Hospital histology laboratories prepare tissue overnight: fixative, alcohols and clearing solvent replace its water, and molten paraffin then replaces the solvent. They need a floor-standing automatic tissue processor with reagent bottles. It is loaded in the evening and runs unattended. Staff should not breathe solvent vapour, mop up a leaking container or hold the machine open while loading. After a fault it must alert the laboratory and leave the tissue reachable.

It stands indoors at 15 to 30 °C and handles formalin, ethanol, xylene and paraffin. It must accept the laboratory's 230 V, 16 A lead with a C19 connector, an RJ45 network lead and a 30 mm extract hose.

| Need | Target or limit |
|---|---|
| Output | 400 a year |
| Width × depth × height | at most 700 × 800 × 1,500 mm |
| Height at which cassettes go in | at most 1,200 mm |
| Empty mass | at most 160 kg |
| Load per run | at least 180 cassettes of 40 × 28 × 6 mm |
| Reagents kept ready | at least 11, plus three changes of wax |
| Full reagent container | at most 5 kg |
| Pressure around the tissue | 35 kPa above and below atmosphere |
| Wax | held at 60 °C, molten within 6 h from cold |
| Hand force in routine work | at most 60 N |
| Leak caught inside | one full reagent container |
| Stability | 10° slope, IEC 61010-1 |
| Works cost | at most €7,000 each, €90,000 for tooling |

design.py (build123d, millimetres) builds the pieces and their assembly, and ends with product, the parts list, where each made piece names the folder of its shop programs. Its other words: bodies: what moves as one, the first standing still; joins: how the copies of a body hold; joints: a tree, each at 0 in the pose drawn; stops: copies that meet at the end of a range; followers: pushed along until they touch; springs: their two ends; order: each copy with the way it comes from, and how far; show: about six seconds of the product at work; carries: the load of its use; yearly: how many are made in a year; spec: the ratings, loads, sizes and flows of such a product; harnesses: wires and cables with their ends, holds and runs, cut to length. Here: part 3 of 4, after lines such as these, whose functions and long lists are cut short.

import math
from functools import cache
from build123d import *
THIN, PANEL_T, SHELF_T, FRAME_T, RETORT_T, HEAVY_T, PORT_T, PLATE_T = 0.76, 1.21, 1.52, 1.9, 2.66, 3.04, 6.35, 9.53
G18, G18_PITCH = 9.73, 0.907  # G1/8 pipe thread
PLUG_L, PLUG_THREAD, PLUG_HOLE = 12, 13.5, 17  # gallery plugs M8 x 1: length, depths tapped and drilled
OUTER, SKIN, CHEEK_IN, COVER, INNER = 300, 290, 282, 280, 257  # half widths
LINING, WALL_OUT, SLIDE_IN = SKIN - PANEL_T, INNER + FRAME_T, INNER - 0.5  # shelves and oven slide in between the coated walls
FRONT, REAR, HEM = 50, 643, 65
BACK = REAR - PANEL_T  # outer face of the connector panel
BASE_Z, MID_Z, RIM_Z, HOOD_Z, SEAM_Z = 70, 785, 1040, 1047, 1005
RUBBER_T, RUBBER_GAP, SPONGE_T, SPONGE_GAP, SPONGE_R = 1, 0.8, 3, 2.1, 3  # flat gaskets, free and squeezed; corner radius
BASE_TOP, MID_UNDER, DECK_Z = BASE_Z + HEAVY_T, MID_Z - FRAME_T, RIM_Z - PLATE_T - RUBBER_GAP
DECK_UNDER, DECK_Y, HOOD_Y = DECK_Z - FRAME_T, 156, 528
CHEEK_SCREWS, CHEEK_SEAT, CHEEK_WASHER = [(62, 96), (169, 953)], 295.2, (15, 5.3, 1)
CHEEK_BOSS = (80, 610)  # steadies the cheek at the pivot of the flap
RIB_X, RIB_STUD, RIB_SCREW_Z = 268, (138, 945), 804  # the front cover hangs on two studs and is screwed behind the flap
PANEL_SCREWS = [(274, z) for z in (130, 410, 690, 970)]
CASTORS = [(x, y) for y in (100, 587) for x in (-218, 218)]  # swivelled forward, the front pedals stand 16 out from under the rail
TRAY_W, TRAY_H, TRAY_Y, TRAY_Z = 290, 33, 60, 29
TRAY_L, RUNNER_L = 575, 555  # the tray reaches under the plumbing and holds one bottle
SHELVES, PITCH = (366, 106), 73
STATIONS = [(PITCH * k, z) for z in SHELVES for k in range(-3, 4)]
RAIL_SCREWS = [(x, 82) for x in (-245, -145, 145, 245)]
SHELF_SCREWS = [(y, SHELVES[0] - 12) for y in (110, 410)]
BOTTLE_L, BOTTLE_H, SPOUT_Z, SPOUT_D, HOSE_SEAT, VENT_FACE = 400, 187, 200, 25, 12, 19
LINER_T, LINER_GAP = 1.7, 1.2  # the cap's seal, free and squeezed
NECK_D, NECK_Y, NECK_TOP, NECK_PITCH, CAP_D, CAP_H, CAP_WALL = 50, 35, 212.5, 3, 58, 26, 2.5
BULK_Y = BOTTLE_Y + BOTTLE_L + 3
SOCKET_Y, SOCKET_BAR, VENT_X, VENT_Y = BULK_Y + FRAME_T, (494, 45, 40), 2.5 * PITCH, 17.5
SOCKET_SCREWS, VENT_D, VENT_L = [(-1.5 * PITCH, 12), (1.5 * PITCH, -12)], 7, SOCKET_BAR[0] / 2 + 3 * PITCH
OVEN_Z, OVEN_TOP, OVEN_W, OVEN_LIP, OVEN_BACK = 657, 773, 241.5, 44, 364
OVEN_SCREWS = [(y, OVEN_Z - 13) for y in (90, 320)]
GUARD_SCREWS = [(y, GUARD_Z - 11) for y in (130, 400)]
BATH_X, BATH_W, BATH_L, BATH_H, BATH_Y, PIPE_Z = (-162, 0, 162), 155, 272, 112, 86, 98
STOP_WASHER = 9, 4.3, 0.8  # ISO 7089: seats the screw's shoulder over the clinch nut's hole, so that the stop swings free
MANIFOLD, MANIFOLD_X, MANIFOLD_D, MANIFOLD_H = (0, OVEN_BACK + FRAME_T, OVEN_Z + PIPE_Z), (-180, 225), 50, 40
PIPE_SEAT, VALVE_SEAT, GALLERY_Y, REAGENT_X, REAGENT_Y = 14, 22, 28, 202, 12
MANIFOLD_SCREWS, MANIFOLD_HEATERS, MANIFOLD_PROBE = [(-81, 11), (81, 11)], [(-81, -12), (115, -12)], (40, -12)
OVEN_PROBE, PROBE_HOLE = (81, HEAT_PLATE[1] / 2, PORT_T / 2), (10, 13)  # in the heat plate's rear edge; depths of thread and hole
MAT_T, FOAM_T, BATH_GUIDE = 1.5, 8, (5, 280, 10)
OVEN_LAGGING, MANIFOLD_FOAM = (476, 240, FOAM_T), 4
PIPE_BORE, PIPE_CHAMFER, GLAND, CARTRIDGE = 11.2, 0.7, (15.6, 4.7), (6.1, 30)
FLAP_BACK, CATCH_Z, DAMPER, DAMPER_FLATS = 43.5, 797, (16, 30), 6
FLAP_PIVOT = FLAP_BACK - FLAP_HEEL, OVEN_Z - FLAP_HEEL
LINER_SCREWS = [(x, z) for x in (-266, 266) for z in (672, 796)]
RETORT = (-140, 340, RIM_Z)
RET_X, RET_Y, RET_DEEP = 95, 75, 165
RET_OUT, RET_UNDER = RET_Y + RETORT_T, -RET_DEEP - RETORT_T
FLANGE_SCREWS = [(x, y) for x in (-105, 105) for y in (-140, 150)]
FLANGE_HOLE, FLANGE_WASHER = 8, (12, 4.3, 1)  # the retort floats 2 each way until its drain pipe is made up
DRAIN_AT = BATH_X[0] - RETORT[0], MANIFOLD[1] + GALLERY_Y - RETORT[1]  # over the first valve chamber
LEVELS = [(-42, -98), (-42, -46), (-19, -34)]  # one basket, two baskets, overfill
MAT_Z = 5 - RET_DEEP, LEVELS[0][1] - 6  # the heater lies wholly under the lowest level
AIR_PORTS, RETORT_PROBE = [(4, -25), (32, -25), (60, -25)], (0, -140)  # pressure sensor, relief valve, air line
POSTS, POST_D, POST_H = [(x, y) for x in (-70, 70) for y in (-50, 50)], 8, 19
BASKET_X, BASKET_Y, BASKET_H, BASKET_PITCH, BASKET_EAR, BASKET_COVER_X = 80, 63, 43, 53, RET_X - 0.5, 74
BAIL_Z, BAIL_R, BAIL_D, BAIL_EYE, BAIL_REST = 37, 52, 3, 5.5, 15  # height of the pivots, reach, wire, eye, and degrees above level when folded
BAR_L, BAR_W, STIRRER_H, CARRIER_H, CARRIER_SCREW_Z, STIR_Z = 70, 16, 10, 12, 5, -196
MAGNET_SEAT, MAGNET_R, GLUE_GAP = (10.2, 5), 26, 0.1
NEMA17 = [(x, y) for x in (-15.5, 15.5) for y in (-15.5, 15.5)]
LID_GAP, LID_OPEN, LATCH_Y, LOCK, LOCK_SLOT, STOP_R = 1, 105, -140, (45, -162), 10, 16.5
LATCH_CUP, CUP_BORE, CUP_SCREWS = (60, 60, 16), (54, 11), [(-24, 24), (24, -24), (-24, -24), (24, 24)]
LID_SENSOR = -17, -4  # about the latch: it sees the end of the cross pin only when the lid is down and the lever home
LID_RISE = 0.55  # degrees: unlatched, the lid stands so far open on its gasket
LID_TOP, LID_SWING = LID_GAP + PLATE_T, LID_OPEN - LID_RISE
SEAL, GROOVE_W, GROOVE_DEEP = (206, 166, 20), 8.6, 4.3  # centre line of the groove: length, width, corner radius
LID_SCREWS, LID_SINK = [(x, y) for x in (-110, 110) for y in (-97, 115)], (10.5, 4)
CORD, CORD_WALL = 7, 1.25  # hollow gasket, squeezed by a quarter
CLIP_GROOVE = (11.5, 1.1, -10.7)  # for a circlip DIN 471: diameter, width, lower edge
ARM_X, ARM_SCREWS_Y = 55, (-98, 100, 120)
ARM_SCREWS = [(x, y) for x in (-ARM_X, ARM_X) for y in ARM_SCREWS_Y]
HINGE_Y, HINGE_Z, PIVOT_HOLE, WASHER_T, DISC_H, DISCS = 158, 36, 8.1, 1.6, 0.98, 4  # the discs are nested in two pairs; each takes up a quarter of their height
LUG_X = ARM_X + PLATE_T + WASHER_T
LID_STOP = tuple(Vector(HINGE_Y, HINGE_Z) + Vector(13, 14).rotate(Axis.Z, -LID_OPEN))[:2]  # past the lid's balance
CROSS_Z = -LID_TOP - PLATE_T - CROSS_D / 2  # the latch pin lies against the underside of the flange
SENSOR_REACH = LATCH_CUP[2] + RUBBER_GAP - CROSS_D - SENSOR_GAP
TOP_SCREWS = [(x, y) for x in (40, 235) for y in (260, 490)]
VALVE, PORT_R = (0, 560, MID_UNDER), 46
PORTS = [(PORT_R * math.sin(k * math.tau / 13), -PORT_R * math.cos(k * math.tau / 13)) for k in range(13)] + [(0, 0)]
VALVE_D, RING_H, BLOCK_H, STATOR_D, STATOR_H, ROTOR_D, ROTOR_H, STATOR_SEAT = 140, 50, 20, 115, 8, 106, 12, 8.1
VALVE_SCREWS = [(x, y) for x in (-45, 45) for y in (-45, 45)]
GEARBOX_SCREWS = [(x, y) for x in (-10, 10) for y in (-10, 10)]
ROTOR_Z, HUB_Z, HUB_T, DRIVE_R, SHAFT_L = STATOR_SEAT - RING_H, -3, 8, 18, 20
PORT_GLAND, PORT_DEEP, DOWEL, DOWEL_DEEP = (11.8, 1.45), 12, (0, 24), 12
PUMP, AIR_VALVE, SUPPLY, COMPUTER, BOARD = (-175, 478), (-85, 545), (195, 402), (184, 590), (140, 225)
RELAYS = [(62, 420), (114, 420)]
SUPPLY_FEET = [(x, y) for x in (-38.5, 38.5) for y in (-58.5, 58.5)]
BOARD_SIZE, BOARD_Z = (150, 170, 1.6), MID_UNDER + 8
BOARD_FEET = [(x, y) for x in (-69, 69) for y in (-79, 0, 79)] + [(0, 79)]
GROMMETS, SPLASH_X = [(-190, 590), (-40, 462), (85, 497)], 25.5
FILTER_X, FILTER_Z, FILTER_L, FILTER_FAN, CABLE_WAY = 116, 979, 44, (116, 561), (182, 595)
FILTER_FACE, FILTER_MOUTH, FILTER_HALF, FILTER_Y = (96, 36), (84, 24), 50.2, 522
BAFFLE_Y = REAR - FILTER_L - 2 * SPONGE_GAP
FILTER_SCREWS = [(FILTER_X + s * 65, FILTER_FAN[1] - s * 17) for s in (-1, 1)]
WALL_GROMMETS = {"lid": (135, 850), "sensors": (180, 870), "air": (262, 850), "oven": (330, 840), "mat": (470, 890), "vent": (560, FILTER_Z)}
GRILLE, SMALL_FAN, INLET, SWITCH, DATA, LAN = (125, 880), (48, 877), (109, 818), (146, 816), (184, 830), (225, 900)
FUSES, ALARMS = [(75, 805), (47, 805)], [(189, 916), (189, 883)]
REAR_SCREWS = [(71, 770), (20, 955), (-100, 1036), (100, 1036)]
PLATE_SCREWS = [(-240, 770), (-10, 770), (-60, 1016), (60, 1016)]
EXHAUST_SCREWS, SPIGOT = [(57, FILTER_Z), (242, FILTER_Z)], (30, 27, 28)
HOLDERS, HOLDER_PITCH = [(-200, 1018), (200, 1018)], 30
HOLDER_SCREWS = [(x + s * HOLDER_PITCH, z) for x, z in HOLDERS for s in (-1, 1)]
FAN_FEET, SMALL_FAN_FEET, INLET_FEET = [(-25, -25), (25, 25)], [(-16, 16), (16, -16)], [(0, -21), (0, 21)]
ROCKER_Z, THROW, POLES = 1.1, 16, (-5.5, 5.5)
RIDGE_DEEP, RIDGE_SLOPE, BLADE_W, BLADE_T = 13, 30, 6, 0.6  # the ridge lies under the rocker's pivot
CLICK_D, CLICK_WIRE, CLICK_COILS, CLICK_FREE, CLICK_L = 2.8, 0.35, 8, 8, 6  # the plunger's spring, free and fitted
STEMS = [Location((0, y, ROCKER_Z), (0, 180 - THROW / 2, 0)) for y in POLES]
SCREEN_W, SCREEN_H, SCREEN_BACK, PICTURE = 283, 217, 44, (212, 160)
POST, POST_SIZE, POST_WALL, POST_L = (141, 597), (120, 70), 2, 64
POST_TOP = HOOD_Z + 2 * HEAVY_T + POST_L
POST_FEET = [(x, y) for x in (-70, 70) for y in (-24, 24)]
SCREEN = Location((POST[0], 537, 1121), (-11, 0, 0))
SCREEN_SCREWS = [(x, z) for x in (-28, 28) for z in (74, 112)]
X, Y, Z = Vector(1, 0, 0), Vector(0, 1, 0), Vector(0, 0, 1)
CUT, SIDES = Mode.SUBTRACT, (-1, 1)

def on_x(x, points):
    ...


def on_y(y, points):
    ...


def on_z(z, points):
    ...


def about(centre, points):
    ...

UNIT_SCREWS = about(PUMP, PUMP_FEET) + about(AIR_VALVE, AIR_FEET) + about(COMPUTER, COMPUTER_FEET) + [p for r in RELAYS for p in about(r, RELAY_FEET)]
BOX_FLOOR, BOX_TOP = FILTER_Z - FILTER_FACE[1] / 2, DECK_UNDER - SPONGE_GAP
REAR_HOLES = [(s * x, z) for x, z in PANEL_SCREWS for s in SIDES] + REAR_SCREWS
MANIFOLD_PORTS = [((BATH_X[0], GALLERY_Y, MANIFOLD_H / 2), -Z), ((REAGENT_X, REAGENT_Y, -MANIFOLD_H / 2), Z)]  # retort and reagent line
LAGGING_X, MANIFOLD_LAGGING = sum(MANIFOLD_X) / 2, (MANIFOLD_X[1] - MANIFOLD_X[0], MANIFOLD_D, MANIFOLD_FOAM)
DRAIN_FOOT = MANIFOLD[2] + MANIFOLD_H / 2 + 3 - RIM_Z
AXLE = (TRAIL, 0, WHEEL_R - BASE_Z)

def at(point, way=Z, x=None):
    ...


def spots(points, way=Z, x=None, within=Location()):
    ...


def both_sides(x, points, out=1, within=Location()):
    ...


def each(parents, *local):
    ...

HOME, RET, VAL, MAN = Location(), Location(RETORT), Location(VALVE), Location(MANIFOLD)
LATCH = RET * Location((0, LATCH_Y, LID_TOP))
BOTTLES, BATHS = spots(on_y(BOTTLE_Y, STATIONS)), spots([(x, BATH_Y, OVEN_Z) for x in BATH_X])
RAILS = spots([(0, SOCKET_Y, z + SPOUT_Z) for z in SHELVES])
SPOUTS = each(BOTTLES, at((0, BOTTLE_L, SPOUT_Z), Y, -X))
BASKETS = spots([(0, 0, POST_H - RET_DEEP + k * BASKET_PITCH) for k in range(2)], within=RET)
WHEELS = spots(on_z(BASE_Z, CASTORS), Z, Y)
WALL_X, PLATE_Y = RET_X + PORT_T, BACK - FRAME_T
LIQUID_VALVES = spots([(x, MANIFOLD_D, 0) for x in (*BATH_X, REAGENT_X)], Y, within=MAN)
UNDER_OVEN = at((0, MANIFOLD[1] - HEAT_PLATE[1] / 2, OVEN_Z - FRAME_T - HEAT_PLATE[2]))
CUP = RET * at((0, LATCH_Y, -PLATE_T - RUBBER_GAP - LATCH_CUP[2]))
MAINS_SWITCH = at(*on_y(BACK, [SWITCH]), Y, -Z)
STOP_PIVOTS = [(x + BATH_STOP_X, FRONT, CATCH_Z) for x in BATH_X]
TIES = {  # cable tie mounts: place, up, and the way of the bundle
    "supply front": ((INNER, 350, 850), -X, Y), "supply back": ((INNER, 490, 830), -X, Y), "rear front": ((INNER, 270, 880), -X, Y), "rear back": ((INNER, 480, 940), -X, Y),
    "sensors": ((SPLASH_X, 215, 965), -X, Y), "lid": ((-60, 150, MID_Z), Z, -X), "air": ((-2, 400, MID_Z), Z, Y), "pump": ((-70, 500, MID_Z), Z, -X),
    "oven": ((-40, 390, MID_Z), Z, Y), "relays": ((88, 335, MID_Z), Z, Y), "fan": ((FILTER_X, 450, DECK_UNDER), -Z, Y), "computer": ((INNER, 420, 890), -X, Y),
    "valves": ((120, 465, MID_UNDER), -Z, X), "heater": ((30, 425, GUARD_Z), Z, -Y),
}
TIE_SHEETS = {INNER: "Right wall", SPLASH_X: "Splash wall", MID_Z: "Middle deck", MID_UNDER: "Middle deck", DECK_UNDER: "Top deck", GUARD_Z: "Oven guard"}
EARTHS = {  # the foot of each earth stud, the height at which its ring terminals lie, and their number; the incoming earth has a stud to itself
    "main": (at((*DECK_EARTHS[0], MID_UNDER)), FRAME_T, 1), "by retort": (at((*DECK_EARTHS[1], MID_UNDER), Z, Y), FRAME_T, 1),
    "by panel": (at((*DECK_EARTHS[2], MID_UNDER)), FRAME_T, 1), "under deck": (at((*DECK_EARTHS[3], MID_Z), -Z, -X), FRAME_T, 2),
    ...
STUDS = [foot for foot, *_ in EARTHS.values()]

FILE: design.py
PRESSED = {  # the self-clinching fasteners of each sheet
    "Base": {"Clinch nut M4": spots(on_y(FRONT + HEAVY_T, RAIL_SCREWS), Y), "Clinch nut M5": both_sides(LINING - HEAVY_T, CHEEK_SCREWS[:1], -1)},
    **{wall: {"Clinch nut M4": spots(on_x(s * WALL_OUT, SHELF_SCREWS + OVEN_SCREWS + GUARD_SCREWS), s * X) + spots([(s * x, PLATE_Y - PANEL_T, z) for x, z in PANEL_SCREWS], -Y),
              "Rib stud": spots(on_x(s * INNER, [RIB_STUD]), s * X)} for wall, s in zip(("Left wall", "Right wall"), SIDES)},
    "Middle deck": {"Clinch nut M4": spots(on_z(MID_UNDER, UNIT_SCREWS), -Z) + spots([(0, FRONT, CATCH_Z), *STOP_PIVOTS], Y, within=Pos(Y=FRAME_T))
                    + spots(on_y(PLATE_Y - FRAME_T, PLATE_SCREWS[:2] + REAR_SCREWS[:1]), -Y),
                    "Standoff": spots(on_z(MID_UNDER, about(BOARD, BOARD_FEET))), "Earth stud": STUDS[:5]},
    "Top deck": {"Clinch nut M4": spots(on_z(DECK_UNDER, about(RETORT, FLANGE_SCREWS)), -Z) + spots(on_z(DECK_Z, FILTER_SCREWS))
                 + spots(on_y(PLATE_Y - FRAME_T, PLATE_SCREWS[2:] + HOLDER_SCREWS), -Y),
                 "Clinch nut M5": both_sides(LINING - FRAME_T, CHEEK_SCREWS[1:], -1), "Fan stud": spots(on_z(DECK_Z, about(FILTER_FAN, FAN_FEET)), -Z)},
    "Hood": {"Clinch nut M4": spots(on_z(HOOD_Z - FRAME_T, about(POST, POST_FEET)), -Z) + spots(on_y(PLATE_Y, REAR_SCREWS[2:]), -Y)},
    "Post top": {"Clinch nut M4": spots(on_z(POST_TOP - HEAVY_T, about(POST, POST_FEET)), -Z)},
    "Connector panel": {"Clinch nut M4": spots(on_y(PLATE_Y, EXHAUST_SCREWS + REAR_SCREWS[1:2]), -Y), "Clinch nut M3": spots(on_y(PLATE_Y, about(INLET, INLET_FEET)), -Y),
                        "Fan stud": spots(on_y(BACK, about(GRILLE, FAN_FEET)), -Y), "Earth stud": STUDS[5:6]},
}
HINGE, ARM_IN, LUG_OUT = [(HINGE_Y, HINGE_Z)], ARM_X - PLATE_T / 2, LUG_X + PLATE_T / 2

PLACES = {
    **{kind: [place for fasteners in PRESSED.values() for place in fasteners.get(kind, ())]
       for kind in ("Clinch nut M3", "Clinch nut M4", "Clinch nut M5", "Fan stud", "Rib stud", "Earth stud", "Standoff")},
    **dict.fromkeys(["Base", "Left wall", "Right wall", "Bulkhead", "Middle deck", "Splash wall", "Top deck", "Hood", "Filter box", "Filter front", "Filter baffle", "Left panel", "Right panel",
                     "Rear panel", "Connector panel", "Filter cover", "Left cheek", "Right cheek", "Front cover", "Top cover", "Lid cover", "Flap", "Flap liner",
                     "Upper shelf", "Lower shelf", "Oven floor", "Oven hood", "Oven guard"], [HOME]),
    **dict.fromkeys(["Retort", "Retort end", "Sensor wall", "Retort flange", "Stirrer bracket", "Retort heater"], [RET]),
    **dict.fromkeys(["Screen housing", "Screen bracket", "Screen glass", "Display"], [SCREEN]),
    **dict.fromkeys(["Lever", "Latch shaft", "Latch bush"], [LATCH]),
    **dict.fromkeys(["Castor stem", "Castor", "Castor wheels"], WHEELS),
    **dict.fromkeys(["Flap damper", "Flap pin", "Flap washer"], both_sides(COVER, [FLAP_PIVOT])),
    **dict.fromkeys(["Liquid valve", "Valve plunger"], LIQUID_VALVES),
    **dict.fromkeys(["Stirrer motor", "Stirrer motor shaft"], [RET * at((0, 0, STIR_Z))]),
    **dict.fromkeys(["Valve motor", "Valve motor shaft"], [VAL * at((0, 0, FRAME_T), -Z, -X)]),
    **dict.fromkeys(["Mains switch", "Rocker"], [MAINS_SWITCH]),
    **dict.fromkeys(["Switch plunger", "Switch spring"], each([MAINS_SWITCH], *STEMS)),
    "Contact blade": spots([(0, y, ROCKER_Z - RIDGE_DEEP) for y in POLES], within=MAINS_SWITCH),
    "Castor pad": [at((x, y, BASE_TOP), Z, X if y < BULK_Y else -X) for x, y in CASTORS],
    "Castor nut": spots(on_z(BASE_TOP + PORT_T, CASTORS)),
    "Tray runner": [at((s * (TRAY_W / 2 + 1), TRAY_Y + RUNNER_L / 2, BASE_Z), Z, s * X) for s in SIDES],
    "Drip tray": [at((0, TRAY_Y, TRAY_Z))],
    "Tray end": [at((0, TRAY_Y, TRAY_Z))],
    "Tray back": [at((0, TRAY_Y + TRAY_L + PANEL_T / 2, TRAY_Z))],
    "Cheek washer": both_sides(CHEEK_SEAT, CHEEK_SCREWS),
    "Cheek screw": both_sides(CHEEK_SEAT + CHEEK_WASHER[2], CHEEK_SCREWS),
    "Cheek boss screw": both_sides(INNER, [CHEEK_BOSS], -1),
    "Cheek cap": both_sides(OUTER, CHEEK_SCREWS),
    "Cover rib": spots([(s * RIB_X, 0, 0) for s in SIDES]),
    "Rib screw": spots([(s * RIB_X, FRONT, RIB_SCREW_Z) for s in SIDES], -Y),
    "Top cover screw": spots(on_z(DECK_UNDER, TOP_SCREWS), -Z),
    "Panel screw": spots(on_y(REAR, REAR_HOLES) + on_y(REAR + PANEL_T, EXHAUST_SCREWS), Y),
    "Connector panel screw": spots(on_y(BACK, PLATE_SCREWS), Y),
    "Cord holder": spots(on_y(REAR, HOLDERS)),
    "Holder screw": spots(on_y(REAR + 9, HOLDER_SCREWS), Y),

    "Exhaust spigot": [at((FILTER_X, REAR + PANEL_T, FILTER_Z), Y)],
    "Carbon filter": [at((FILTER_X, REAR - SPONGE_GAP, FILTER_Z))],
    "Filter gasket": [at((FILTER_X, BAFFLE_Y, FILTER_Z), Y), at((FILTER_X, REAR, FILTER_Z), -Y)],
    "Box gasket": [at((FILTER_X, (FILTER_Y + BAFFLE_Y) / 2, DECK_UNDER), -Z)],
    "Filter roof": [at((FILTER_X, 615, BOX_FLOOR + FILTER_FACE[1] + 0.4))],
    "Filter lug": [at((FILTER_X + s * FILTER_HALF, y, DECK_UNDER), Z, s * X) for s, (_, y) in zip(SIDES, FILTER_SCREWS)],
    "Filter box screw": spots(on_z(DECK_UNDER - FRAME_T, FILTER_SCREWS), -Z),
    "Liner screw": spots(on_y(FLAP_BACK, LINER_SCREWS), Y),
    "Flap magnet": [at((0, FRONT, CATCH_Z), -Y)],
    "Post foot": spots(on_z(HOOD_Z, [POST]) + on_z(POST_TOP, [POST])),
    "Screen post": spots(on_z(HOOD_Z + HEAVY_T, [POST])),
    "Post top": spots(on_z(POST_TOP - HEAVY_T, [POST])),
    "Post screw": [p for z in (HOOD_Z, POST_TOP) for p in spots(on_z(z + HEAVY_T, about(POST, POST_FEET)))],
    "Screen screw": spots(on_y(SCREEN_BACK + FRAME_T, SCREEN_SCREWS), Y, within=SCREEN),
    "Shelf screw": both_sides(SLIDE_IN - SHELF_T, SHELF_SCREWS, -1) + spots(on_y(FRONT - SHELF_T, RAIL_SCREWS), -Y),
    "Divider": spots([(x + PITCH / 2, 138, z) for x, z in STATIONS if x < 3 * PITCH]),
    "Bottle": BOTTLES,
    "Cap": each(BOTTLES, at((0, NECK_Y, NECK_TOP + LINER_GAP))),
    "Cap liner": each(BOTTLES, at((0, NECK_Y, NECK_TOP + LINER_GAP), -Z)),
    "Connector": SPOUTS,
    "Dip hose": each(BOTTLES[:-1], at((0, BOTTLE_L, SPOUT_Z))),  # the condensate bottle has none: the pump breathes through its headspace
    "Vent O-ring": each(SPOUTS, at((0, 0, 12.7))),
    "Tip O-ring": each(SPOUTS, at((0, 0, 31.7))),
    "Socket rail": RAILS,
    "Rail screw": each(RAILS, *spots(on_y(-FRAME_T, SOCKET_SCREWS), -Y)),
    "Rail fitting": each(RAILS, *spots([(x, SOCKET_BAR[1], 0) for x, _ in STATIONS[:7]], Y)),
    "Vent fitting": each(RAILS, *spots([(s * VENT_X, SOCKET_BAR[1], 0) for s in SIDES], Y)),
    "Filter fitting": spots(on_x(FILTER_X - FILTER_HALF, [WALL_GROMMETS["vent"]]), -X),
    "Fitting nut": spots(on_x(FILTER_X - FILTER_HALF + FRAME_T, [WALL_GROMMETS["vent"]]), X),
    "Gallery plug": each(RAILS, at((-SOCKET_BAR[0] / 2, VENT_Y, 0), -X)) + [MAN * at((MANIFOLD_X[1], GALLERY_Y, 0), X)],
    "Oven screw": both_sides(SLIDE_IN - FRAME_T, OVEN_SCREWS, -1),
    "Guard screw": both_sides(SLIDE_IN - THIN, GUARD_SCREWS, -1),
    "Bath guide": spots([(s * BATH_X[2] / 2, 210, OVEN_Z) for s in SIDES]),
    "Heat plate": [UNDER_OVEN],
    "Oven heater": [UNDER_OVEN * at((0, -8, 0))],
    "Oven lagging": [UNDER_OVEN * at((0, -14, -MAT_T - FOAM_T)), at((0, 190, OVEN_TOP))],
    "Stop washer": spots(STOP_PIVOTS, -Y),
    "Bath stop": spots(STOP_PIVOTS, within=Pos(Y=-STOP_WASHER[2] - 0.3)),
    "Stop screw": spots(STOP_PIVOTS, -Y, within=Pos(Y=-STOP_WASHER[2])),
    "Bath": BATHS,
    "Bath pipe": BATHS,
    "Bath front": each(BATHS, at((0, -PANEL_T / 2, 0))),
    "Bath back": each(BATHS, at((0, BATH_L + PANEL_T / 2, 0))),
    "Bath handle": each(BATHS, at((0, -PANEL_T, 60))),
    "Wax manifold": [MAN],
    "Bath O-ring": spots([(x, GLAND[1] / 2, 0) for x in BATH_X], Y, within=MAN),
    "Manifold screw": spots(on_y(-FRAME_T, MANIFOLD_SCREWS), -Y, within=MAN),
    "Manifold heater": spots(on_y(MANIFOLD_D - CARTRIDGE[1], MANIFOLD_HEATERS), Y, within=MAN),
    "Manifold lagging": spots([(LAGGING_X, MANIFOLD_D / 2, z) for z in (MANIFOLD_H / 2, -MANIFOLD_H / 2 - MANIFOLD_FOAM)], within=MAN),
    **{name: [MAN * at(mouth, -way)] for name, (mouth, way) in zip(("Drain fitting", "Reagent fitting"), MANIFOLD_PORTS)},
    "Temperature probe": [UNDER_OVEN * at(OVEN_PROBE, Y), RET * at((WALL_X, *RETORT_PROBE), X), *spots(on_y(MANIFOLD_D, [MANIFOLD_PROBE]), Y, within=MAN)],
    "Deck gasket": [RET * at((0, 0, DECK_Z - RIM_Z))],
    "Flange washer": spots(on_z(0, FLANGE_SCREWS), within=RET),
    "Flange screw": spots(on_z(FLANGE_WASHER[2], FLANGE_SCREWS), within=RET),
    "Drain cup": [RET * at((*DRAIN_AT, RET_UNDER))],
    "Drain pipe": [RET * at((*DRAIN_AT, DRAIN_FOOT))],
    "Drain heater": [RET * at((*DRAIN_AT, DRAIN_FOOT + 25))],
    "Sieve": [RET * at((*DRAIN_AT, RET_UNDER))],
    "Basket post": spots(on_z(-RET_DEEP, POSTS), within=RET),
    "Retort lagging": [RET * at((-20, s * y, z), s * Y) for y, z in ((RET_OUT + MAT_T, sum(MAT_Z) / 2), (RET_OUT, MAT_Z[1] + 29)) for s in SIDES],
    "Level sensor": spots(on_x(WALL_X, LEVELS), X, within=RET),
    "Pressure sensor": spots(on_x(WALL_X, AIR_PORTS[:1]), X, within=RET),
    "Relief valve": spots(on_x(WALL_X, AIR_PORTS[1:2]), X, within=RET),
    "Air fitting": spots(on_x(WALL_X, AIR_PORTS[2:]), X, within=RET),
    "Stirrer axle": [RET * at((0, 0, -RET_DEEP))],
    "Stirrer": [RET * at((0, 0, 2 - RET_DEEP))],
    "Magnet carrier": [RET * at((0, 0, STIR_Z + 15))],
    "Stirrer magnet": spots([(s * MAGNET_R, 0, 2 - RET_DEEP) for s in SIDES], within=RET),
    "Magnet nut": spots([(s * MAGNET_R, 0, 2 + STIRRER_H - RET_DEEP) for s in SIDES], within=RET),
    "Drive magnet": spots([(s * MAGNET_R, 0, STIR_Z + 22) for s in SIDES], within=RET),
    "Carrier set screw": [RET * at((0, BAR_W / 2, STIR_Z + 20), Y)],
    "Stirrer motor screw": spots(on_z(STIR_Z + FRAME_T, NEMA17), within=RET),
    "Basket": BASKETS,
    "Basket handle": each(BASKETS, Location((0, 0, BAIL_Z), (BAIL_REST, 0, 0))),
    "Basket cover": each(BASKETS, at((0, 0, BASKET_H))),
    "Cassette": each(BASKETS, at((0, -40, THIN))),
    "Lid plate": [RET * at((0, 0, LID_GAP))],
    "Lid gasket": [RET * at((0, 0, LID_GAP + GROOVE_DEEP - CORD / 2))],
    "Lid screw": spots(on_z(LID_GAP + LID_SINK[1], LID_SCREWS), -Z, within=RET),
    "Hinge arm": spots([(s * ARM_X, 0, 0) for s in SIDES], within=RET),
    "Hinge lug": spots([(s * LUG_X, 0, 0) for s in SIDES], within=RET),
    "Arm screw": spots(on_z(LID_GAP + LID_SINK[1], ARM_SCREWS), -Z, within=RET),
    "Friction washer": both_sides(ARM_IN + PLATE_T, HINGE, within=RET) + both_sides(ARM_IN, HINGE, -1, RET),
    "Hinge bolt": both_sides(ARM_IN - WASHER_T, HINGE, -1, RET),
    "Disc spring": [p for k in range(DISCS) for p in both_sides(LUG_OUT + k * DISC_H, HINGE, within=RET)],
    "Hinge nut": both_sides(LUG_OUT + DISCS * DISC_H, HINGE, within=RET),
    "Lid stop": both_sides(LUG_OUT, [LID_STOP], -1, RET),
    "Latch clip": [LATCH * at((0, 0, CLIP_GROOVE[2]))],
    "Latch pin": [LATCH * at((-20, 0, CROSS_Z), X)],
    "Lever stop": [LATCH * at((0, STOP_R, -9.5))],
    "Lock solenoid": spots(on_z(-PLATE_T, [LOCK]), -Z, within=RET),
    "Lock pin": spots(on_z(-PLATE_T - 30, [LOCK]), within=RET),
    "Latch cup": [CUP],
    "Cup screw": spots(on_z(0, CUP_SCREWS), -Z, within=CUP),
    "Lid sensor": spots(on_z(0, [LID_SENSOR]), -Z, within=CUP),
    "Valve ring": [VAL * at((0, 0, -RING_H))],
    "Port block": [VAL * at((0, 0, -RING_H - BLOCK_H))],
    "Port O-ring": spots(on_z((ROTOR_Z - STATOR_H - RING_H - PORT_GLAND[1]) / 2, PORTS), within=VAL),
    "Disc dowel": spots(on_z(-RING_H - DOWEL_DEEP, [DOWEL]), within=VAL),
    "Fixed disc": [VAL * at((0, 0, ROTOR_Z - STATOR_H))],
    "Rotor disc": [VAL * at((0, 0, ROTOR_Z))],
    "Valve spring": [VAL * at((0, 0, ROTOR_Z + ROTOR_H))],
    "Valve hub": [VAL * at((0, 0, HUB_Z))],
    "Drive pin": spots([(s * DRIVE_R, 0, HUB_Z - 32) for s in SIDES], within=VAL),
    "Hub set screw": [VAL * at((0, 23, HUB_Z - HUB_T / 2), Y)],
    "Valve screw": spots(on_z(FRAME_T, VALVE_SCREWS), within=VAL),
    "Valve motor screw": spots(on_z(0, GEARBOX_SCREWS), -Z, within=VAL),
    "Valve fitting": spots(on_z(-RING_H - BLOCK_H, PORTS), -Z, within=VAL),
    "Air pump": spots(on_z(MID_Z, [PUMP])),
    "Air valve": spots(on_z(MID_Z, [AIR_VALVE])),
    "Power supply": spots(on_z(MID_Z, [SUPPLY])),
    "Computer": spots(on_z(MID_Z, [COMPUTER])),
    "Heater relay": spots(on_z(MID_Z, RELAYS)),
    "Unit screw": spots(on_z(MID_Z + 4, UNIT_SCREWS[:4]) + on_z(MID_Z + 3, UNIT_SCREWS[4:])),
    "Supply screw": spots(on_z(MID_UNDER, about(SUPPLY, SUPPLY_FEET)), -Z),
    "Controller board": spots(on_z(BOARD_Z, [BOARD])),
    "Board screw": spots(on_z(BOARD_Z + BOARD_SIZE[2], about(BOARD, BOARD_FEET))),
    "Grommet": spots(on_z(MID_Z, GROMMETS)),
    "Screen grommet": spots(on_z(DECK_UNDER, [CABLE_WAY]), -Z) + spots(on_z(HOOD_Z, [CABLE_WAY])),
    "Fan grommet": [at((FILTER_X, FILTER_Y, DECK_UNDER - 12), -Y)],
    "Wall grommet": spots(on_x(SPLASH_X, WALL_GROMMETS.values()), -X),
    "Fan": spots(on_z(DECK_UNDER, [FILTER_FAN]), -Z) + spots(on_y(PLATE_Y, [GRILLE]), -Y),
    "Fan nut": spots(on_z(DECK_UNDER - 4, about(FILTER_FAN, FAN_FEET)), -Z) + spots(on_y(PLATE_Y - 4, about(GRILLE, FAN_FEET)), -Y),
    "Supply fan": spots(on_y(PLATE_Y, [SMALL_FAN]), -Y),
    "Supply fan screw": spots(on_y(BACK, about(SMALL_FAN, SMALL_FAN_FEET)), Y),
    "Mains inlet": spots(on_y(BACK, [INLET]), Y, -X),
    "Inlet screw": spots(on_y(BACK + 3, about(INLET, INLET_FEET)), Y),
    "Fuse holder": spots(on_y(BACK, FUSES), Y, -X),
    "Alarm socket": spots(on_y(BACK, ALARMS), Y, -X),
    "Panel nut": spots(on_y(PLATE_Y, FUSES + ALARMS), -Y),
    "Network socket": spots(on_y(BACK, [LAN]), Y, -Z),
    "Tie mount": [at(*where) for where in TIES.values()],
    "Earth weld stud": STUDS[6:],
    "Earth nut": [foot * at((0, 0, seat + 0.8 * rings)) for foot, seat, rings in EARTHS.values()],
}


def copies(name, piece):
    return [place * piece for place in PLACES[name]]


# ---------------------------------------------------------------- Product
def every(*names):
    """Names of copies; a piece's name stands for all its copies."""
    return [copy for n in names for copy in ([f"{n}-{k + 1}" for k in range(len(PLACES[n]))] if n in PLACES else [n])]


def place(copy):
    name, _, number = copy.rpartition("-")
    return PLACES[name][int(number) - 1]


def point(copy, *local):
    return tuple((place(copy) * Location(local or (0, 0, 0))).position)


def heading(copy, local=Z):
    return tuple(Vector(point(copy, *local)) - place(copy).position)


def made(names, material, finish, **more):
    return {name: {"folder": name.lower().replace(" ", "_"), "material": material, "finish": finish, **more} for name in names}


def thread(male, d, pitch, start, end):
    return {"male": male, "d": d, "pitch": pitch, "from": start, "to": end}


def stem(d, pitch, length):
    return [thread(True, d, pitch, (0, 0, 0), (0, 0, -length))]


def tapped(d, pitch, points, depth):
    return [thread(False, d, pitch, (x, y, 0), (x, y, depth)) for x, y in points]


def unit(name, material, finish, grams, threads=()):
    return {"bought": name, "material": material, "finish": finish, "grams": grams, "threads": threads}


def join(how, host, *guests):
    return [[guest, host, how] for guest in every(*guests)]


def put(way, travel, *names):
    return {"put": every(*names), "from": tuple(way), "travel": travel}


def lead(names, *moves):
    return {"put": every(*names), "path": [tuple(m) for m in moves]}


def drive(*names, travel=20, beyond=()):
    """Screws, nuts and fittings come along their own axes, and before that by the moves beyond."""
    ways = {}
    for copy in every(*names):
        ways.setdefault(tuple(round(v, 6) for v in heading(copy)), []).append(copy)
    return [lead(group, travel * Vector(way), *beyond) for way, group in ways.items()]


def group(name, first, *steps):
    return {"group": name, "steps": [{"put": every(first)}, *steps]}


def fasteners(sheet, *kinds):
    return [copy for kind, places in PRESSED[sheet].items() for copy in every(kind) if place(copy) in places and kind.startswith(kinds or "")]


def clinch(sheet):
    """Studs and standoffs are pressed in from the far face."""
    return [*drive(*fasteners(sheet, "Clinch"), travel=10), *drive(*fasteners(sheet, "Fan stud", "Rib stud", "Earth stud", "Standoff"), travel=-15)]


def joint(name, kind, on, at, axis, span=None, **more):
    return {"name": name, "type": kind, "on": on, "moves": name, "at": tuple(at), "axis": tuple(axis), **({"range": span} if span else {}), **more}


def stop(name, value, a, b):
    return {"joint": name, "at": value, "between": [a, b]}


WHITE, GREY, STEEL, STAINLESS, RESIN, ALLOY = "#e3e3da paint", "#8e8d93 paint", "steel DC01", "stainless steel 316", "cast polyurethane", "aluminium 6061-T6"
SPRING_STEEL = "stainless spring steel 301"
NUMBERS, THREE, TWO = range(1, 15), (1, 2, 3), (1, 2)
FITTING = unit("compression fitting G1/8, 8 mm tube, stainless, FKM seal", STAINLESS, "stainless steel", 20, stem(G18, G18_PITCH, 6))
CASTOR, DISPLAY = "twin-wheel apparatus castor 60, M10 x 25, ball swivel, brake, 80 kg", "touch display 10.4 inch with cover glass, USB-C, 5 V 7 W"
STIRRER_MOTOR, VALVE_MOTOR = "stepper motor NEMA 17, 42 x 34, 0.26 N m, 24 V 5 W", "geared stepper motor NEMA 17, 27:1, 3 N m, 150 N axial, with index sensor, 24 V 6 W"
LIQUID_VALVE, SOLENOID = "screw-in solenoid valve M16x1.5, closed by its spring, FKM seat, 24 V 8 W", "tubular push solenoid M12x1 with return spring and wiper, stroke 8, 24 V 4 W"
ROCKER = ("rectangular rocker switch 31 x 25, 2-pole, 16 A 250 V, 6 N; "
          f"its springs: wire {CLICK_WIRE}, outer {CLICK_D}, free length {CLICK_FREE}, {CLICK_COILS} coils, 1.26 N/mm")
FLAP_DAMPER = "rotary vane damper 16 x 30, shaft 8 with flats, 1 N m on opening"

PIECES = {
    **made(["Base", "Left wall", "Right wall", "Bulkhead", "Middle deck", "Splash wall", "Top deck", "Hood", "Filter box",
            "Filter front", "Filter baffle", "Filter roof", "Filter lug", "Tray runner", "Left panel", "Right panel", "Rear panel", "Filter cover", "Post foot", "Post top",
            "Screen bracket"], STEEL, WHITE),
    **made(["Screen post", "Exhaust spigot", "Castor pad"], "mild steel S235", WHITE),
    **made(["Connector panel", "Flap liner"], STEEL, "zinc steel"),
    **made(["Left cheek", "Right cheek"], RESIN, GREY),
    **made(["Top cover", "Lid cover", "Flap", "Lever", "Screen housing"], RESIN, WHITE),
    **made(["Cord holder"], RESIN, "black plastic"),
    **made(["Cheek cap"], "PP", "#94959c plastic"),
    **made(["Front cover", "Cover rib"], "PET", "#dcdbd6 plastic"),
    **made(["Upper shelf", "Lower shelf", "Divider", "Drip tray", "Tray end", "Tray back", "Oven floor", "Oven hood", "Oven guard", "Bath guide", "Bath stop",
            "Bath", "Bath front", "Bath back", "Bath pipe", "Bath handle", "Retort", "Retort end", "Sensor wall", "Retort flange",
            "Drain cup", "Drain pipe", "Sieve", "Basket post", "Stirrer axle", "Stirrer bracket", "Basket",
            "Basket cover", "Hinge lug", "Latch shaft"], STAINLESS, "stainless steel"),
    **made(["Lid plate", "Hinge arm", "Wax manifold", "Heat plate", "Magnet carrier", "Valve ring", "Valve hub"], ALLOY, "anodised aluminium"),
    **made(["Basket handle"], STAINLESS, "stainless steel", flexible=True),
    **made(["Socket rail", "Port block", "Latch cup"], "acetal (POM)", "white plastic"),
    **made(["Deck gasket"], "rubber FKM", "black rubber"),
    **made(["Connector"], "HDPE", "#efeeea plastic"),
    **made(["Oven lagging", "Retort lagging", "Manifold lagging", "Filter gasket", "Box gasket"], "foam", "dark grey foam"),
    **made(["Stirrer"], "PTFE", "white plastic"),
    **made(["Fixed disc", "Rotor disc"], "ceramic Al2O3", "white ceramic"),
    **made(["Valve spring"], "stainless steel 304", "stainless steel"),
    **made(["Controller board"], "FR4", "green plastic"),
    **made(["Dip hose"], "HDPE", "#efeeea plastic", flexible=True),
    **made(["Bottle"], "HDPE", "#efeeea plastic", threads=[thread(True, NECK_D, NECK_PITCH, (0, NECK_Y, NECK_TOP - 1), (0, NECK_Y, NECK_TOP - 11))]),
    **made(["Cap"], "PP", "#c4161c plastic", threads=[thread(False, NECK_D, NECK_PITCH, (0, 0, -1 - LINER_GAP), (0, 0, -11 - LINER_GAP))]),
    **dict.fromkeys(["Panel screw", "Connector panel screw", "Shelf screw", "Oven screw", "Guard screw", "Unit screw", "Filter box screw"], {"bought": "ISO7380 M4x8", "finish": "stainless steel"}),
    "Post screw": {"bought": "ISO7380 M4x10", "finish": "stainless steel"},
    **dict.fromkeys(["Holder screw", "Flange screw"], {"bought": "ISO7380 M4x16", "finish": "stainless steel"}),
    **dict.fromkeys(["Rail screw", "Manifold screw"], {"bought": "ISO7380 M5x10", "finish": "stainless steel"}),
    "Cheek screw": {"bought": "ISO7380 M5x12", "finish": "stainless steel"},
    "Arm screw": {"bought": "ISO7380 M5x16", "finish": "stainless steel"},
    "Cheek washer": unit("large washer ISO7093 M5, 15 x 1, zinc steel", "mild steel", "zinc steel", 1.2),
    **dict.fromkeys(["Stirrer motor screw", "Valve motor screw", "Board screw"], {"bought": "ISO7380 M3x6", "finish": "stainless steel"}),
    "Inlet screw": {"bought": "ISO7380 M3x8", "finish": "stainless steel"},
    "Supply screw": {"bought": "ISO7380 M3x4", "finish": "stainless steel"},
    "Valve screw": {"bought": "ISO4762 M5x60", "finish": "stainless steel"},
    "Hinge bolt": {"bought": "ISO4762 M8x40", "finish": "stainless steel"},
    **dict.fromkeys(["Top cover screw", "Lid screw", "Screen screw", "Cheek boss screw"], {"bought": "TAPPING 4.2x16", "finish": "stainless steel"}),
    **dict.fromkeys(["Liner screw", "Supply fan screw"], {"bought": "TAPPING 3.5x9.5", "finish": "stainless steel"}),
    "Carrier set screw": {"bought": "ISO4026 M4x6", "finish": "stainless steel"},
    "Hub set screw": {"bought": "ISO4026 M4x20", "finish": "stainless steel"},
    "Castor nut": {"bought": "ISO7040 M10", "finish": "stainless steel"},
    "Rib screw": {"bought": "TAPPING 3.5x13", "finish": "stainless steel"},
    "Cup screw": {"bought": "ISO7380 M3x20", "finish": "stainless steel"},
    "Stop screw": unit("slotted shoulder screw DIN 923 M4, shoulder 5.5 x 2.5, stainless", "stainless steel 304", "stainless steel", 2, stem(4, 0.7, 6)),
    "Stop washer": {"bought": "ISO7089 M4", "finish": "stainless steel"},
    "Flange washer": unit("large washer ISO7093 M4, 12 x 1, stainless", "stainless steel 304", "stainless steel", 0.8),
    "Earth nut": unit("Keps nut M4 with captive toothed washer, stainless", "stainless steel 304", "stainless steel", 1, tapped(4, 0.7, [(0, 0)], 4)),
    "Fan nut": {"bought": "ISO10511 M4", "finish": "stainless steel"},
    "Hinge nut": {"bought": "ISO7040 M8", "finish": "stainless steel"},
    "Magnet nut": {"bought": "ISO10511 M3", "finish": "stainless steel"},
    "Friction washer": unit("PEEK thrust washer 20 x 8.4 x 1.6", "PEEK", "#b9a98c plastic", 0.5),
    "Flap washer": {"bought": "NYLON M8", "finish": "white plastic"},
    "Clinch nut M3": {"bought": "CLINCH M3", "finish": "stainless steel"},
    "Clinch nut M4": {"bought": "CLINCH M4", "finish": "stainless steel"},
    "Clinch nut M5": {"bought": "CLINCH M5", "finish": "stainless steel"},
    "Standoff": {"bought": "STANDOFF M3x8", "finish": "stainless steel"},
    **dict.fromkeys(["Fan stud", "Earth stud"], {"bought": "STUD M4x12", "finish": "stainless steel"}),
    "Earth weld stud": unit("weld stud M4 x 12, ISO 13918 PT, stainless A2", "stainless steel 304", "stainless steel", 1, [thread(True, 4, 0.7, (0, 0, 2), (0, 0, 12))]),
    "Rib stud": {"bought": "STUD M4x16", "finish": "stainless steel"},
    "Flap damper": unit(FLAP_DAMPER, "PBT", "black plastic", 10),
    "Flap pin": unit(FLAP_DAMPER, "zinc", "zinc steel", 10),
    "Latch pin": unit("slotted spring pin ISO 8752 5 x 40, stainless", SPRING_STEEL, "stainless steel", 3.7),
    **dict.fromkeys(["Lever stop", "Disc dowel"], unit("slotted spring pin ISO 8752 4 x 16, stainless", SPRING_STEEL, "stainless steel", 1)),
    "Drive pin": unit("slotted spring pin ISO 8752 5 x 32, stainless", SPRING_STEEL, "stainless steel", 3),
    "Lid stop": unit("slotted spring pin ISO 8752 6 x 20, stainless", SPRING_STEEL, "stainless steel", 2.6),
    "Latch clip": {**unit("shaft circlip DIN 471 12 x 1, stainless", SPRING_STEEL, "stainless steel", 0.5), "flexible": True},
    "Drive magnet": {"bought": "MAGNET 10x5", "finish": "nickel"},
    "Stirrer magnet": unit("SmCo pot magnet 10 x 5 in a sealed stainless can, stud M3 x 10", STAINLESS, "stainless steel", 4, [thread(True, 3, 0.5, (0, 0, 5), (0, 0, 15))]),
    "Lid gasket": {**unit("hollow O-ring 210 x 7, wall 1.25, FKM 60 Shore A", "rubber FKM", "black rubber", 29), "tube": CORD},
    "Port O-ring": {"bought": "ORING 8x2", "material": "rubber FKM", "finish": "black rubber"},
    "Vent O-ring": {"bought": "ORING 25x2.5", "material": "rubber FKM", "finish": "black rubber"},
    "Tip O-ring": {"bought": "ORING 9.5x2.5", "material": "rubber FKM", "finish": "black rubber"},
    "Bath O-ring": {"bought": "ORING 9.5x3.5", "material": "rubber FKM", "finish": "black rubber"},
    "Cap liner": unit("sealing ring 49 x 39.5 x 1.7, closed-cell PE foam faced with PTFE", "foam", "white foam", 0.5),
    "Disc spring": unit("disc spring DIN 2093 A, 16 x 8.2 x 0.9, 1.25 high when free, 1010 N", SPRING_STEEL, "stainless steel", 1),
    "Latch bush": unit("flanged sintered bush 12 x 18 x 12, flange 24 x 3", "sintered bronze", "bronze", 15),
    "Grommet": unit("conical push-in grommet for a 40 mm hole, 40 x 32, 2 mm panel", "rubber EPDM", "black rubber", 6),
    "Fan grommet": unit("conical push-in grommet for a 10 mm hole, 10 x 6, 2 mm panel", "rubber EPDM", "black rubber", 1),
    "Wall grommet": unit("conical push-in grommet for a 20 mm hole, 20 x 11, 1.2 mm panel", "rubber FKM", "black rubber", 3),
    "Screen grommet": unit("conical push-in grommet for a 20 mm hole, 20 x 15, 2 mm panel", "rubber EPDM", "black rubber", 2),
    "Gallery plug": unit("screw plug M8x1 with FKM seal, hexagon socket 4", STAINLESS, "stainless steel", 5, stem(8, 1, PLUG_L)),
    **dict.fromkeys(["Rail fitting", "Vent fitting", "Valve fitting", "Filter fitting", "Reagent fitting", "Drain fitting", "Air fitting"], FITTING),
    "Tie mount": unit("self-adhesive cable tie mount 19 x 19", "PA6", "white plastic", 1),
    "Fitting nut": unit("lock nut G1/8", STAINLESS, "stainless steel", 3, tapped(G18, G18_PITCH, [(0, 0)], 4)),
    "Castor stem": unit(CASTOR, "mild steel", "zinc steel", 35, stem(10, 1.5, -25)),
    "Castor": unit(CASTOR, "PA6", "black plastic", 75),
    "Castor wheels": unit(CASTOR, "PA6", "black plastic", 56),
    "Flap magnet": unit("pot magnet 20 with M4 stud, 25 N", "mild steel", "zinc steel", 15, stem(4, 0.7, 6)),
    "Screen glass": unit(DISPLAY, "glass", "black paint", 200),
    "Display": unit(DISPLAY, "glass", "#3b3d42 paint", 600),
    "Liquid valve": unit(LIQUID_VALVE, STAINLESS, "black paint", 170, stem(16, 1.5, 12)),
    "Valve plunger": unit(LIQUID_VALVE, STAINLESS, "stainless steel", 20),
    "Lock solenoid": unit(SOLENOID, "mild steel", "zinc steel", 70, stem(12, 1, 9)),
    "Lock pin": unit(SOLENOID, STAINLESS, "stainless steel", 8),
    "Stirrer motor": unit(STIRRER_MOTOR, "steel", "black paint", 220, tapped(3, 0.5, NEMA17, -5)),
    "Stirrer motor shaft": unit(STIRRER_MOTOR, "steel", "ground steel", 5),
    "Valve motor": unit(VALVE_MOTOR, "steel", "black paint", 560, tapped(3, 0.5, GEARBOX_SCREWS, -5)),
    "Valve motor shaft": unit(VALVE_MOTOR, "steel", "ground steel", 10),
    "Lid sensor": unit("inductive proximity sensor M12x1, flush, 4 mm on all metals, NPN, 24 V", STAINLESS, "stainless steel", 20, stem(12, 1, SENSOR_REACH)),
    "Level sensor": unit("optical level sensor M12x1, glass prism, FKM seal, 5 V", STAINLESS, "stainless steel", 25, stem(12, 1, 6)),
    "Pressure sensor": unit("pressure sensor G1/8, -100 to 100 kPa, FKM seal, 5 V", STAINLESS, "stainless steel", 35, stem(G18, G18_PITCH, 6)),
    "Relief valve": unit("relief valve G1/8, opens at 45 kPa, swivel side outlet for 8 mm tube", STAINLESS, "stainless steel", 35, stem(G18, G18_PITCH, 6)),
    "Temperature probe": unit("screw-in temperature sensor NTC 10k, M4, FKM seal", STAINLESS, "stainless steel", 5, stem(4, 0.7, 6)),
    "Retort heater": unit("silicone heater mat 230 V 300 W with NTC sensor, thermostat and thermal fuse", "silicone", "#b5482a rubber", 200),
    "Oven heater": unit("silicone heater mat 230 V 450 W with thermostat and thermal fuse", "silicone", "#b5482a rubber", 300),
    "Manifold heater": unit("cartridge heater 6 x 34, 24 V 25 W, with thermal fuse", STAINLESS, "stainless steel", 6),
    "Drain heater": unit("self-limiting heating sleeve for 8 mm tube, 14 x 55, 24 V 8 W, 70 C", "silicone", "#b5482a rubber", 8),
    "Air pump": unit("diaphragm air pump on rubber feet, PTFE head, 12 l/min, 24 V 20 W", "aluminium", "aluminium", 600),
    "Air valve": unit("direct-acting solenoid valve 4/3, spring-centred with all ports open, FKM, 8 mm tube, 24 V 5 W", "aluminium", "black paint", 300),  # without current it vents the retort
    "Carbon filter": unit("activated carbon filter cartridge 96 x 44 x 36 with pull tab", "PP", "black plastic", 110),
    "Fan": unit("axial fan 60 x 25, 24 V 2 W", "PBT", "black plastic", 55),
    "Supply fan": unit("axial fan 40 x 10, 24 V 1 W", "PBT", "black plastic", 15),
    "Power supply": unit("switch-mode power supply in a metal case, 230 V to 24 V 150 W", "aluminium", "aluminium", 480, tapped(3, 0.5, SUPPLY_FEET, 3)),
    "Heater relay": unit("panel-mount solid-state relay 240 V 25 A, DC control", "PBT", "white plastic", 100),
    "Computer": unit("boxed single-board computer with network and USB, 24 V 8 W", "aluminium", "aluminium", 250),
    "Network socket": unit("snap-in RJ45 panel coupler", "PA6", "black plastic", 8),
    "Mains switch": unit(ROCKER, "PA6", "black plastic", 11),
    "Rocker": unit(ROCKER, "PA6", "black plastic", 4),
    "Switch plunger": unit(ROCKER, "PBT", "white plastic", 0.05),
    "Contact blade": unit(ROCKER, "brass", "silver", 0.25),
    "Switch spring": unit(ROCKER, "spring steel", "steel", 0.06),
    "Mains inlet": unit("IEC appliance inlet C20, 16 A 250 V, screwed", "PA6", "black plastic", 22),
    "Fuse holder": unit("panel fuse holder with fuse 6.3 x 32, T 15 A 250 V", "PBT", "black plastic", 16, stem(16, 1, 12)),

    "Alarm socket": unit("circular panel socket M16, 5 poles, 30 V 1 A", "brass", "nickel", 14, stem(16, 1, 12)),
    "Panel nut": unit("panel nut M16x1", "brass", "nickel", 3, tapped(16, 1, [(0, 0)], 3)),
    "Cassette": {**unit("tissue cassette 40 x 28 x 6", "acetal (POM)", "#e8c8d0 plastic", 3), "prop": True},
}

CAP = ["Cap-4", "Cap liner-4"]
BODIES = {
    "frame": [],
    "lid seat": every("Friction washer"),
    "lid": every("Lid plate", "Lid gasket", "Lid cover", "Lid screw", "Hinge arm", "Arm screw", "Latch bush", "Lever stop"),
    "lever": every("Lever", "Latch shaft", "Latch clip", "Latch pin"),
    "lock": every("Lock pin"),
    "flap": every("Flap", "Flap liner", "Liner screw", "Flap damper", "Flap washer"),
    "tray": every("Drip tray", "Tray end", "Tray back"),
    "selector": every("Valve motor shaft", "Valve hub", "Hub set screw", "Drive pin", "Valve spring", "Rotor disc"),
    "stirrer drive": every("Stirrer motor shaft", "Magnet carrier", "Carrier set screw", "Drive magnet"),
    "stirrer": every("Stirrer", "Stirrer magnet", "Magnet nut"),
    "switch": every("Rocker", "Switch spring"),
    **{f"plunger {k}": [f"Switch plunger-{k}"] for k in TWO},
    "cap": CAP,
    **{f"bottle {k}": [c for c in every("Bottle", "Connector", "Dip hose", "Vent O-ring", "Tip O-ring", "Cap", "Cap liner") if c.endswith(f"-{k}") and c not in CAP] for k in NUMBERS},
    **{f"bath {k}": [f"Bath{n}-{k}" for n in ("", " front", " back", " pipe", " handle")] for k in THREE},
    **{f"basket {k}": [f"{n}-{k}" for n in ("Basket", "Basket cover", "Cassette")] for k in TWO},
    **{f"bail {k}": [f"Basket handle-{k}"] for k in TWO},
    **{f"bath stop {k}": [f"Bath stop-{k}"] for k in THREE},
    **{f"castor {k}": [f"Castor-{k}"] for k in range(1, 5)},
    **{f"valve {k}": [f"Valve plunger-{k}"] for k in range(1, 5)},
    **{f"wheel {k}": [f"Castor wheels-{k}"] for k in range(1, 5)},
}

OPEN, BAIL_UP = {"lever": 90, "lid": LID_SWING}, 90 - BAIL_REST
LID_PIVOT = point("Retort-1", 0, HINGE_Y, HINGE_Z)
CLICKS = [[f"Switch plunger-{k}", f"Contact blade-{k}"] for k in TWO]
JOINTS = [
    # The last of the lid's swing, in which it follows the latch pin along the ramps and squeezes its gasket
    joint("lid seat", "hinge", "frame", LID_PIVOT, -X, [0, LID_RISE]),
    # The hinge nuts set the four friction faces to 9.6 N m, under about 1500 N; the lid's weight turns it with 5 N m at most
    joint("lid", "hinge", "lid seat", LID_PIVOT, -X, [0, LID_SWING], after={"lever": 90}, holds_by=["Friction washer-1", "Hinge arm-1"]),
    joint("lever", "hinge", "lid", LATCH.position, -Z, [0, 90], holds_by=["Latch pin-1", "Retort flange-1"]),
    joint("lock", "slide", "frame", point("Lock pin-1"), Z, [0, 8]),  # raised, it stands in the lever and bars it
    joint("flap", "hinge", "frame", (0, *FLAP_PIVOT), X, [0, 90], holds_by=["Flap magnet-1", "Flap liner-1"]),
    joint("tray", "slide", "frame", point("Drip tray-1"), -Y, [0, TRAY_L], comes_out=True),
    joint("selector", "hinge", "frame", VALVE, Z),
    joint("stirrer drive", "hinge", "frame", point("Stirrer motor-1"), Z),
    joint("stirrer", "hinge", "frame", point("Stirrer-1"), Z, lifts_off=True),  # magnets couple it 1:1 to the stirrer drive through the floor
    joint("switch", "hinge", "frame", point("Rocker-1", 0, 0, ROCKER_Z), heading("Rocker-1", Y), [0, THROW], holds_by=CLICKS[0]),
    *[joint(f"plunger {k}", "slide", "switch", point(f"Switch plunger-{k}"), heading(f"Switch plunger-{k}", -Z), [0, 1.2]) for k in TWO],
    *[joint(f"bottle {k}", "slide", "frame", point(f"Connector-{k}"), -Y, [0, 450], comes_out=True) for k in NUMBERS],
    joint("cap", "screw", "bottle 4", point("Cap-4"), Z, [0, 1260], pitch=NECK_PITCH, comes_out=True, after={"bottle 4": 150}),
    *[joint(f"bath {k}", "slide", "frame", point(f"Bath-{k}"), -Y, [0, 340], comes_out=True, after={"flap": 90, f"bath stop {k}": 90}) for k in THREE],
    *[joint(f"bath stop {k}", "hinge", "frame", point(f"Bath stop-{k}"), Y, holds_by="hand", after={"flap": 90}) for k in THREE],
    joint("basket 1", "slide", "frame", point("Basket-1"), Z, [0, 160], comes_out=True, holds_by="hand", after={**OPEN, "bail 2": BAIL_UP, "basket 2": 220, "bail 1": BAIL_UP}),
    joint("basket 2", "slide", "frame", point("Basket-2"), Z, [0, 220], comes_out=True, holds_by="hand", after={**OPEN, "bail 2": BAIL_UP}),
    *[joint(f"bail {k}", "hinge", f"basket {k}", point(f"Basket handle-{k}"), X, [0, 2 * BAIL_UP], holds_by="hand", slack=True, after=first) for k, first in zip(TWO, ({**OPEN, "basket 2": 220}, OPEN))],
    *[joint(f"valve {k}", "slide", "frame", point(f"Liquid valve-{k}"), Y, [0, 4]) for k in range(1, 5)],
    *[joint(f"castor {k}", "hinge", "frame", point(f"Castor-{k}"), Z) for k in range(1, 5)],
    *[joint(f"wheel {k}", "hinge", f"castor {k}", point(f"Castor-{k}", *AXLE), X) for k in range(1, 5)],
]

STOPS = [
    stop("lid", 0, "Lid gasket-1", "Retort flange-1"), stop("lid", LID_SWING, "Hinge arm-1", "Lid stop-1"),
    stop("lever", 0, "Lever-1", "Lever stop-1"), stop("lever", 90, "Lever-1", "Lever stop-1"),
    stop("flap", 0, "Flap liner-1", "Flap magnet-1"), stop("flap", 90, "Flap-1", "Oven floor-1"),
    *[stop("switch", angle, "Rocker-1", "Mains switch-1") for angle in (0, THROW)],
    stop("tray", 0, "Tray end-1", "Tray runner-1"), stop("cap", 0, "Cap liner-4", "Bottle-4"),
    stop("basket 1", 0, "Basket-1", "Basket post-1"), stop("basket 2", 0, "Basket-2", "Basket cover-1"),
    *[stop(f"bail {k}", angle, f"Basket handle-{k}", f"Basket cover-{k}") for k in TWO for angle in (0, 2 * BAIL_UP)],
    *[stop(f"bottle {k}", 0, f"Connector-{k}", "Bulkhead-1") for k in NUMBERS],
    *[stop(f"bath {k}", 0, f"Bath pipe-{k}", "Wax manifold-1") for k in THREE],
]

FOLLOWERS = [{"joint": "lid seat", "between": ["Latch pin-1", "Retort flange-1"], "toward": 1},
             *[{"joint": f"plunger {k}", "between": pair, "toward": -1} for k, pair in zip(TWO, CLICKS)]]
SPRINGS = [{"copy": copy, "from": ["switch", point(copy)], "to": [f"plunger {k}", point(copy, 0, 0, CLICK_L)]} for k, copy in zip(TWO, every("Switch spring"))]

JOINS = [
    # Set screws and the screws of pump and motors also have thread-locker; the drain fitting grips the drain pipe by its ferrule
    *join("weld", "Base-1", "Left wall", "Right wall", "Tray runner", "Castor pad"),
    *[j for wall in ("Left wall-1", "Right wall-1") for j in join("weld", wall, "Bulkhead", "Middle deck", "Top deck")],
    *join("weld", "Middle deck-1", "Splash wall"), *join("weld", "Top deck-1", "Hood", "Splash wall"), *join("weld", "Filter box-1", "Filter front", "Filter baffle", "Filter roof", "Filter lug"),
    *join("weld", "Upper shelf-1", *every("Divider")[:6]), *join("weld", "Lower shelf-1", *every("Divider")[6:]),
    *join("weld", "Drip tray-1", "Tray end", "Tray back"), *join("weld", "Filter cover-1", "Exhaust spigot"),
    *join("weld", "Screen post-1", "Post foot-1", "Post top"), *join("weld", "Screen bracket-1", "Post foot-2"),
    *join("weld", "Oven floor-1", "Oven hood", "Bath guide"),
    *join("weld", "Retort-1", "Retort end", "Sensor wall", "Retort flange", "Drain cup", "Basket post", "Stirrer axle", "Stirrer bracket"),
    *join("weld", "Retort flange-1", "Retort end", "Sensor wall", "Hinge lug"), *join("weld", "Drain cup-1", "Drain pipe"),
    *[[f"Bath {a}-{k}", f"Bath{b}-{k}", "weld"] for k in THREE for a, b in (("front", ""), ("back", ""), ("pipe", " back"), ("handle", " front"))],
    *[[a, b, "weld"] for pair in (("Connector", "Bottle"), ("Dip hose", "Connector")) for a, b in zip(*map(every, pair))],  # plastics, fused with a hot tool
    *[[f"{a}-{k}", f"Basket-{k}", "rests"] for k in TWO for a in ("Basket cover", "Cassette")], *join("rests", "Drain cup-1", "Sieve"),  # they lift out
    *[[f"Cap liner-{k}", f"Cap-{k}", "press"] for k in NUMBERS],
    *[j for sheet in PRESSED for j in join("press", f"{sheet}-1", *fasteners(sheet))],
    *[[copy, f"{sheet}-1", "weld"] for copy, sheet in zip(every("Earth weld stud"), ("Stirrer bracket", "Oven floor", "Rear panel"))],
    *[[f"{a} O-ring-{k}", f"Connector-{k}", "press"] for k in NUMBERS for a in ("Vent", "Tip")],  # stretched 1 to 2% onto the floors of their grooves
    *join("press", "Port block-1", "Port O-ring"),  # pushed by hand into seats 0.2 smaller than the rings
    *join("press", "Lid plate-1", "Lid gasket"),  # stretched 3% into its groove, and taken out for cleaning
    *[[cap, washer, "snap"] for cap, washer in zip(every("Cheek cap"), every("Cheek washer"))],
    *join("glue", "Flap-1", "Flap damper"), *join("press", "Lid plate-1", "Latch bush", "Lever stop"),
    *[[f"Lid stop-{k}", f"Hinge lug-{k}", "press"] for k in TWO], *join("press", "Latch shaft-1", "Latch pin"), *join("press", "Valve hub-1", "Drive pin"),
    *join("press", "Port block-1", "Disc dowel"), *join("glue", "Wax manifold-1", "Manifold heater", "Manifold lagging"), *join("glue", "Drain pipe-1", "Drain heater"),
    *join("overmould", "Latch shaft-1", "Lever"), *join("snap", "Connector panel-1", "Mains switch", "Network socket"),
    *join("glue", "Magnet carrier-1", "Drive magnet"), *join("glue", "Front cover-1", "Cover rib"), *join("glue", "Screen housing-1", "Screen glass"),
    *join("glue", "Retort heater-1", "Retort", *every("Retort lagging")[:2]), *join("glue", "Retort-1", *every("Retort lagging")[2:]),
    *join("glue", "Oven floor-1", "Heat plate"), *join("glue", "Oven heater-1", "Heat plate", "Oven lagging-1"),
    *join("glue", "Top deck-1", "Box gasket"), *join("glue", "Filter baffle-1", "Filter gasket-1"), *join("glue", "Filter cover-1", "Filter gasket-2"),
    *join("glue", "Oven hood-1", "Oven lagging-2"),
    *[[mount, f"{TIE_SHEETS[z if up.Z else x]}-1", "glue"] for mount, ((x, _, z), up, _) in zip(every("Tie mount"), TIES.values())],
]


def earthed(*numbers, **way):
    return drive(*[f"Earth nut-{k}" for k in numbers], **way)
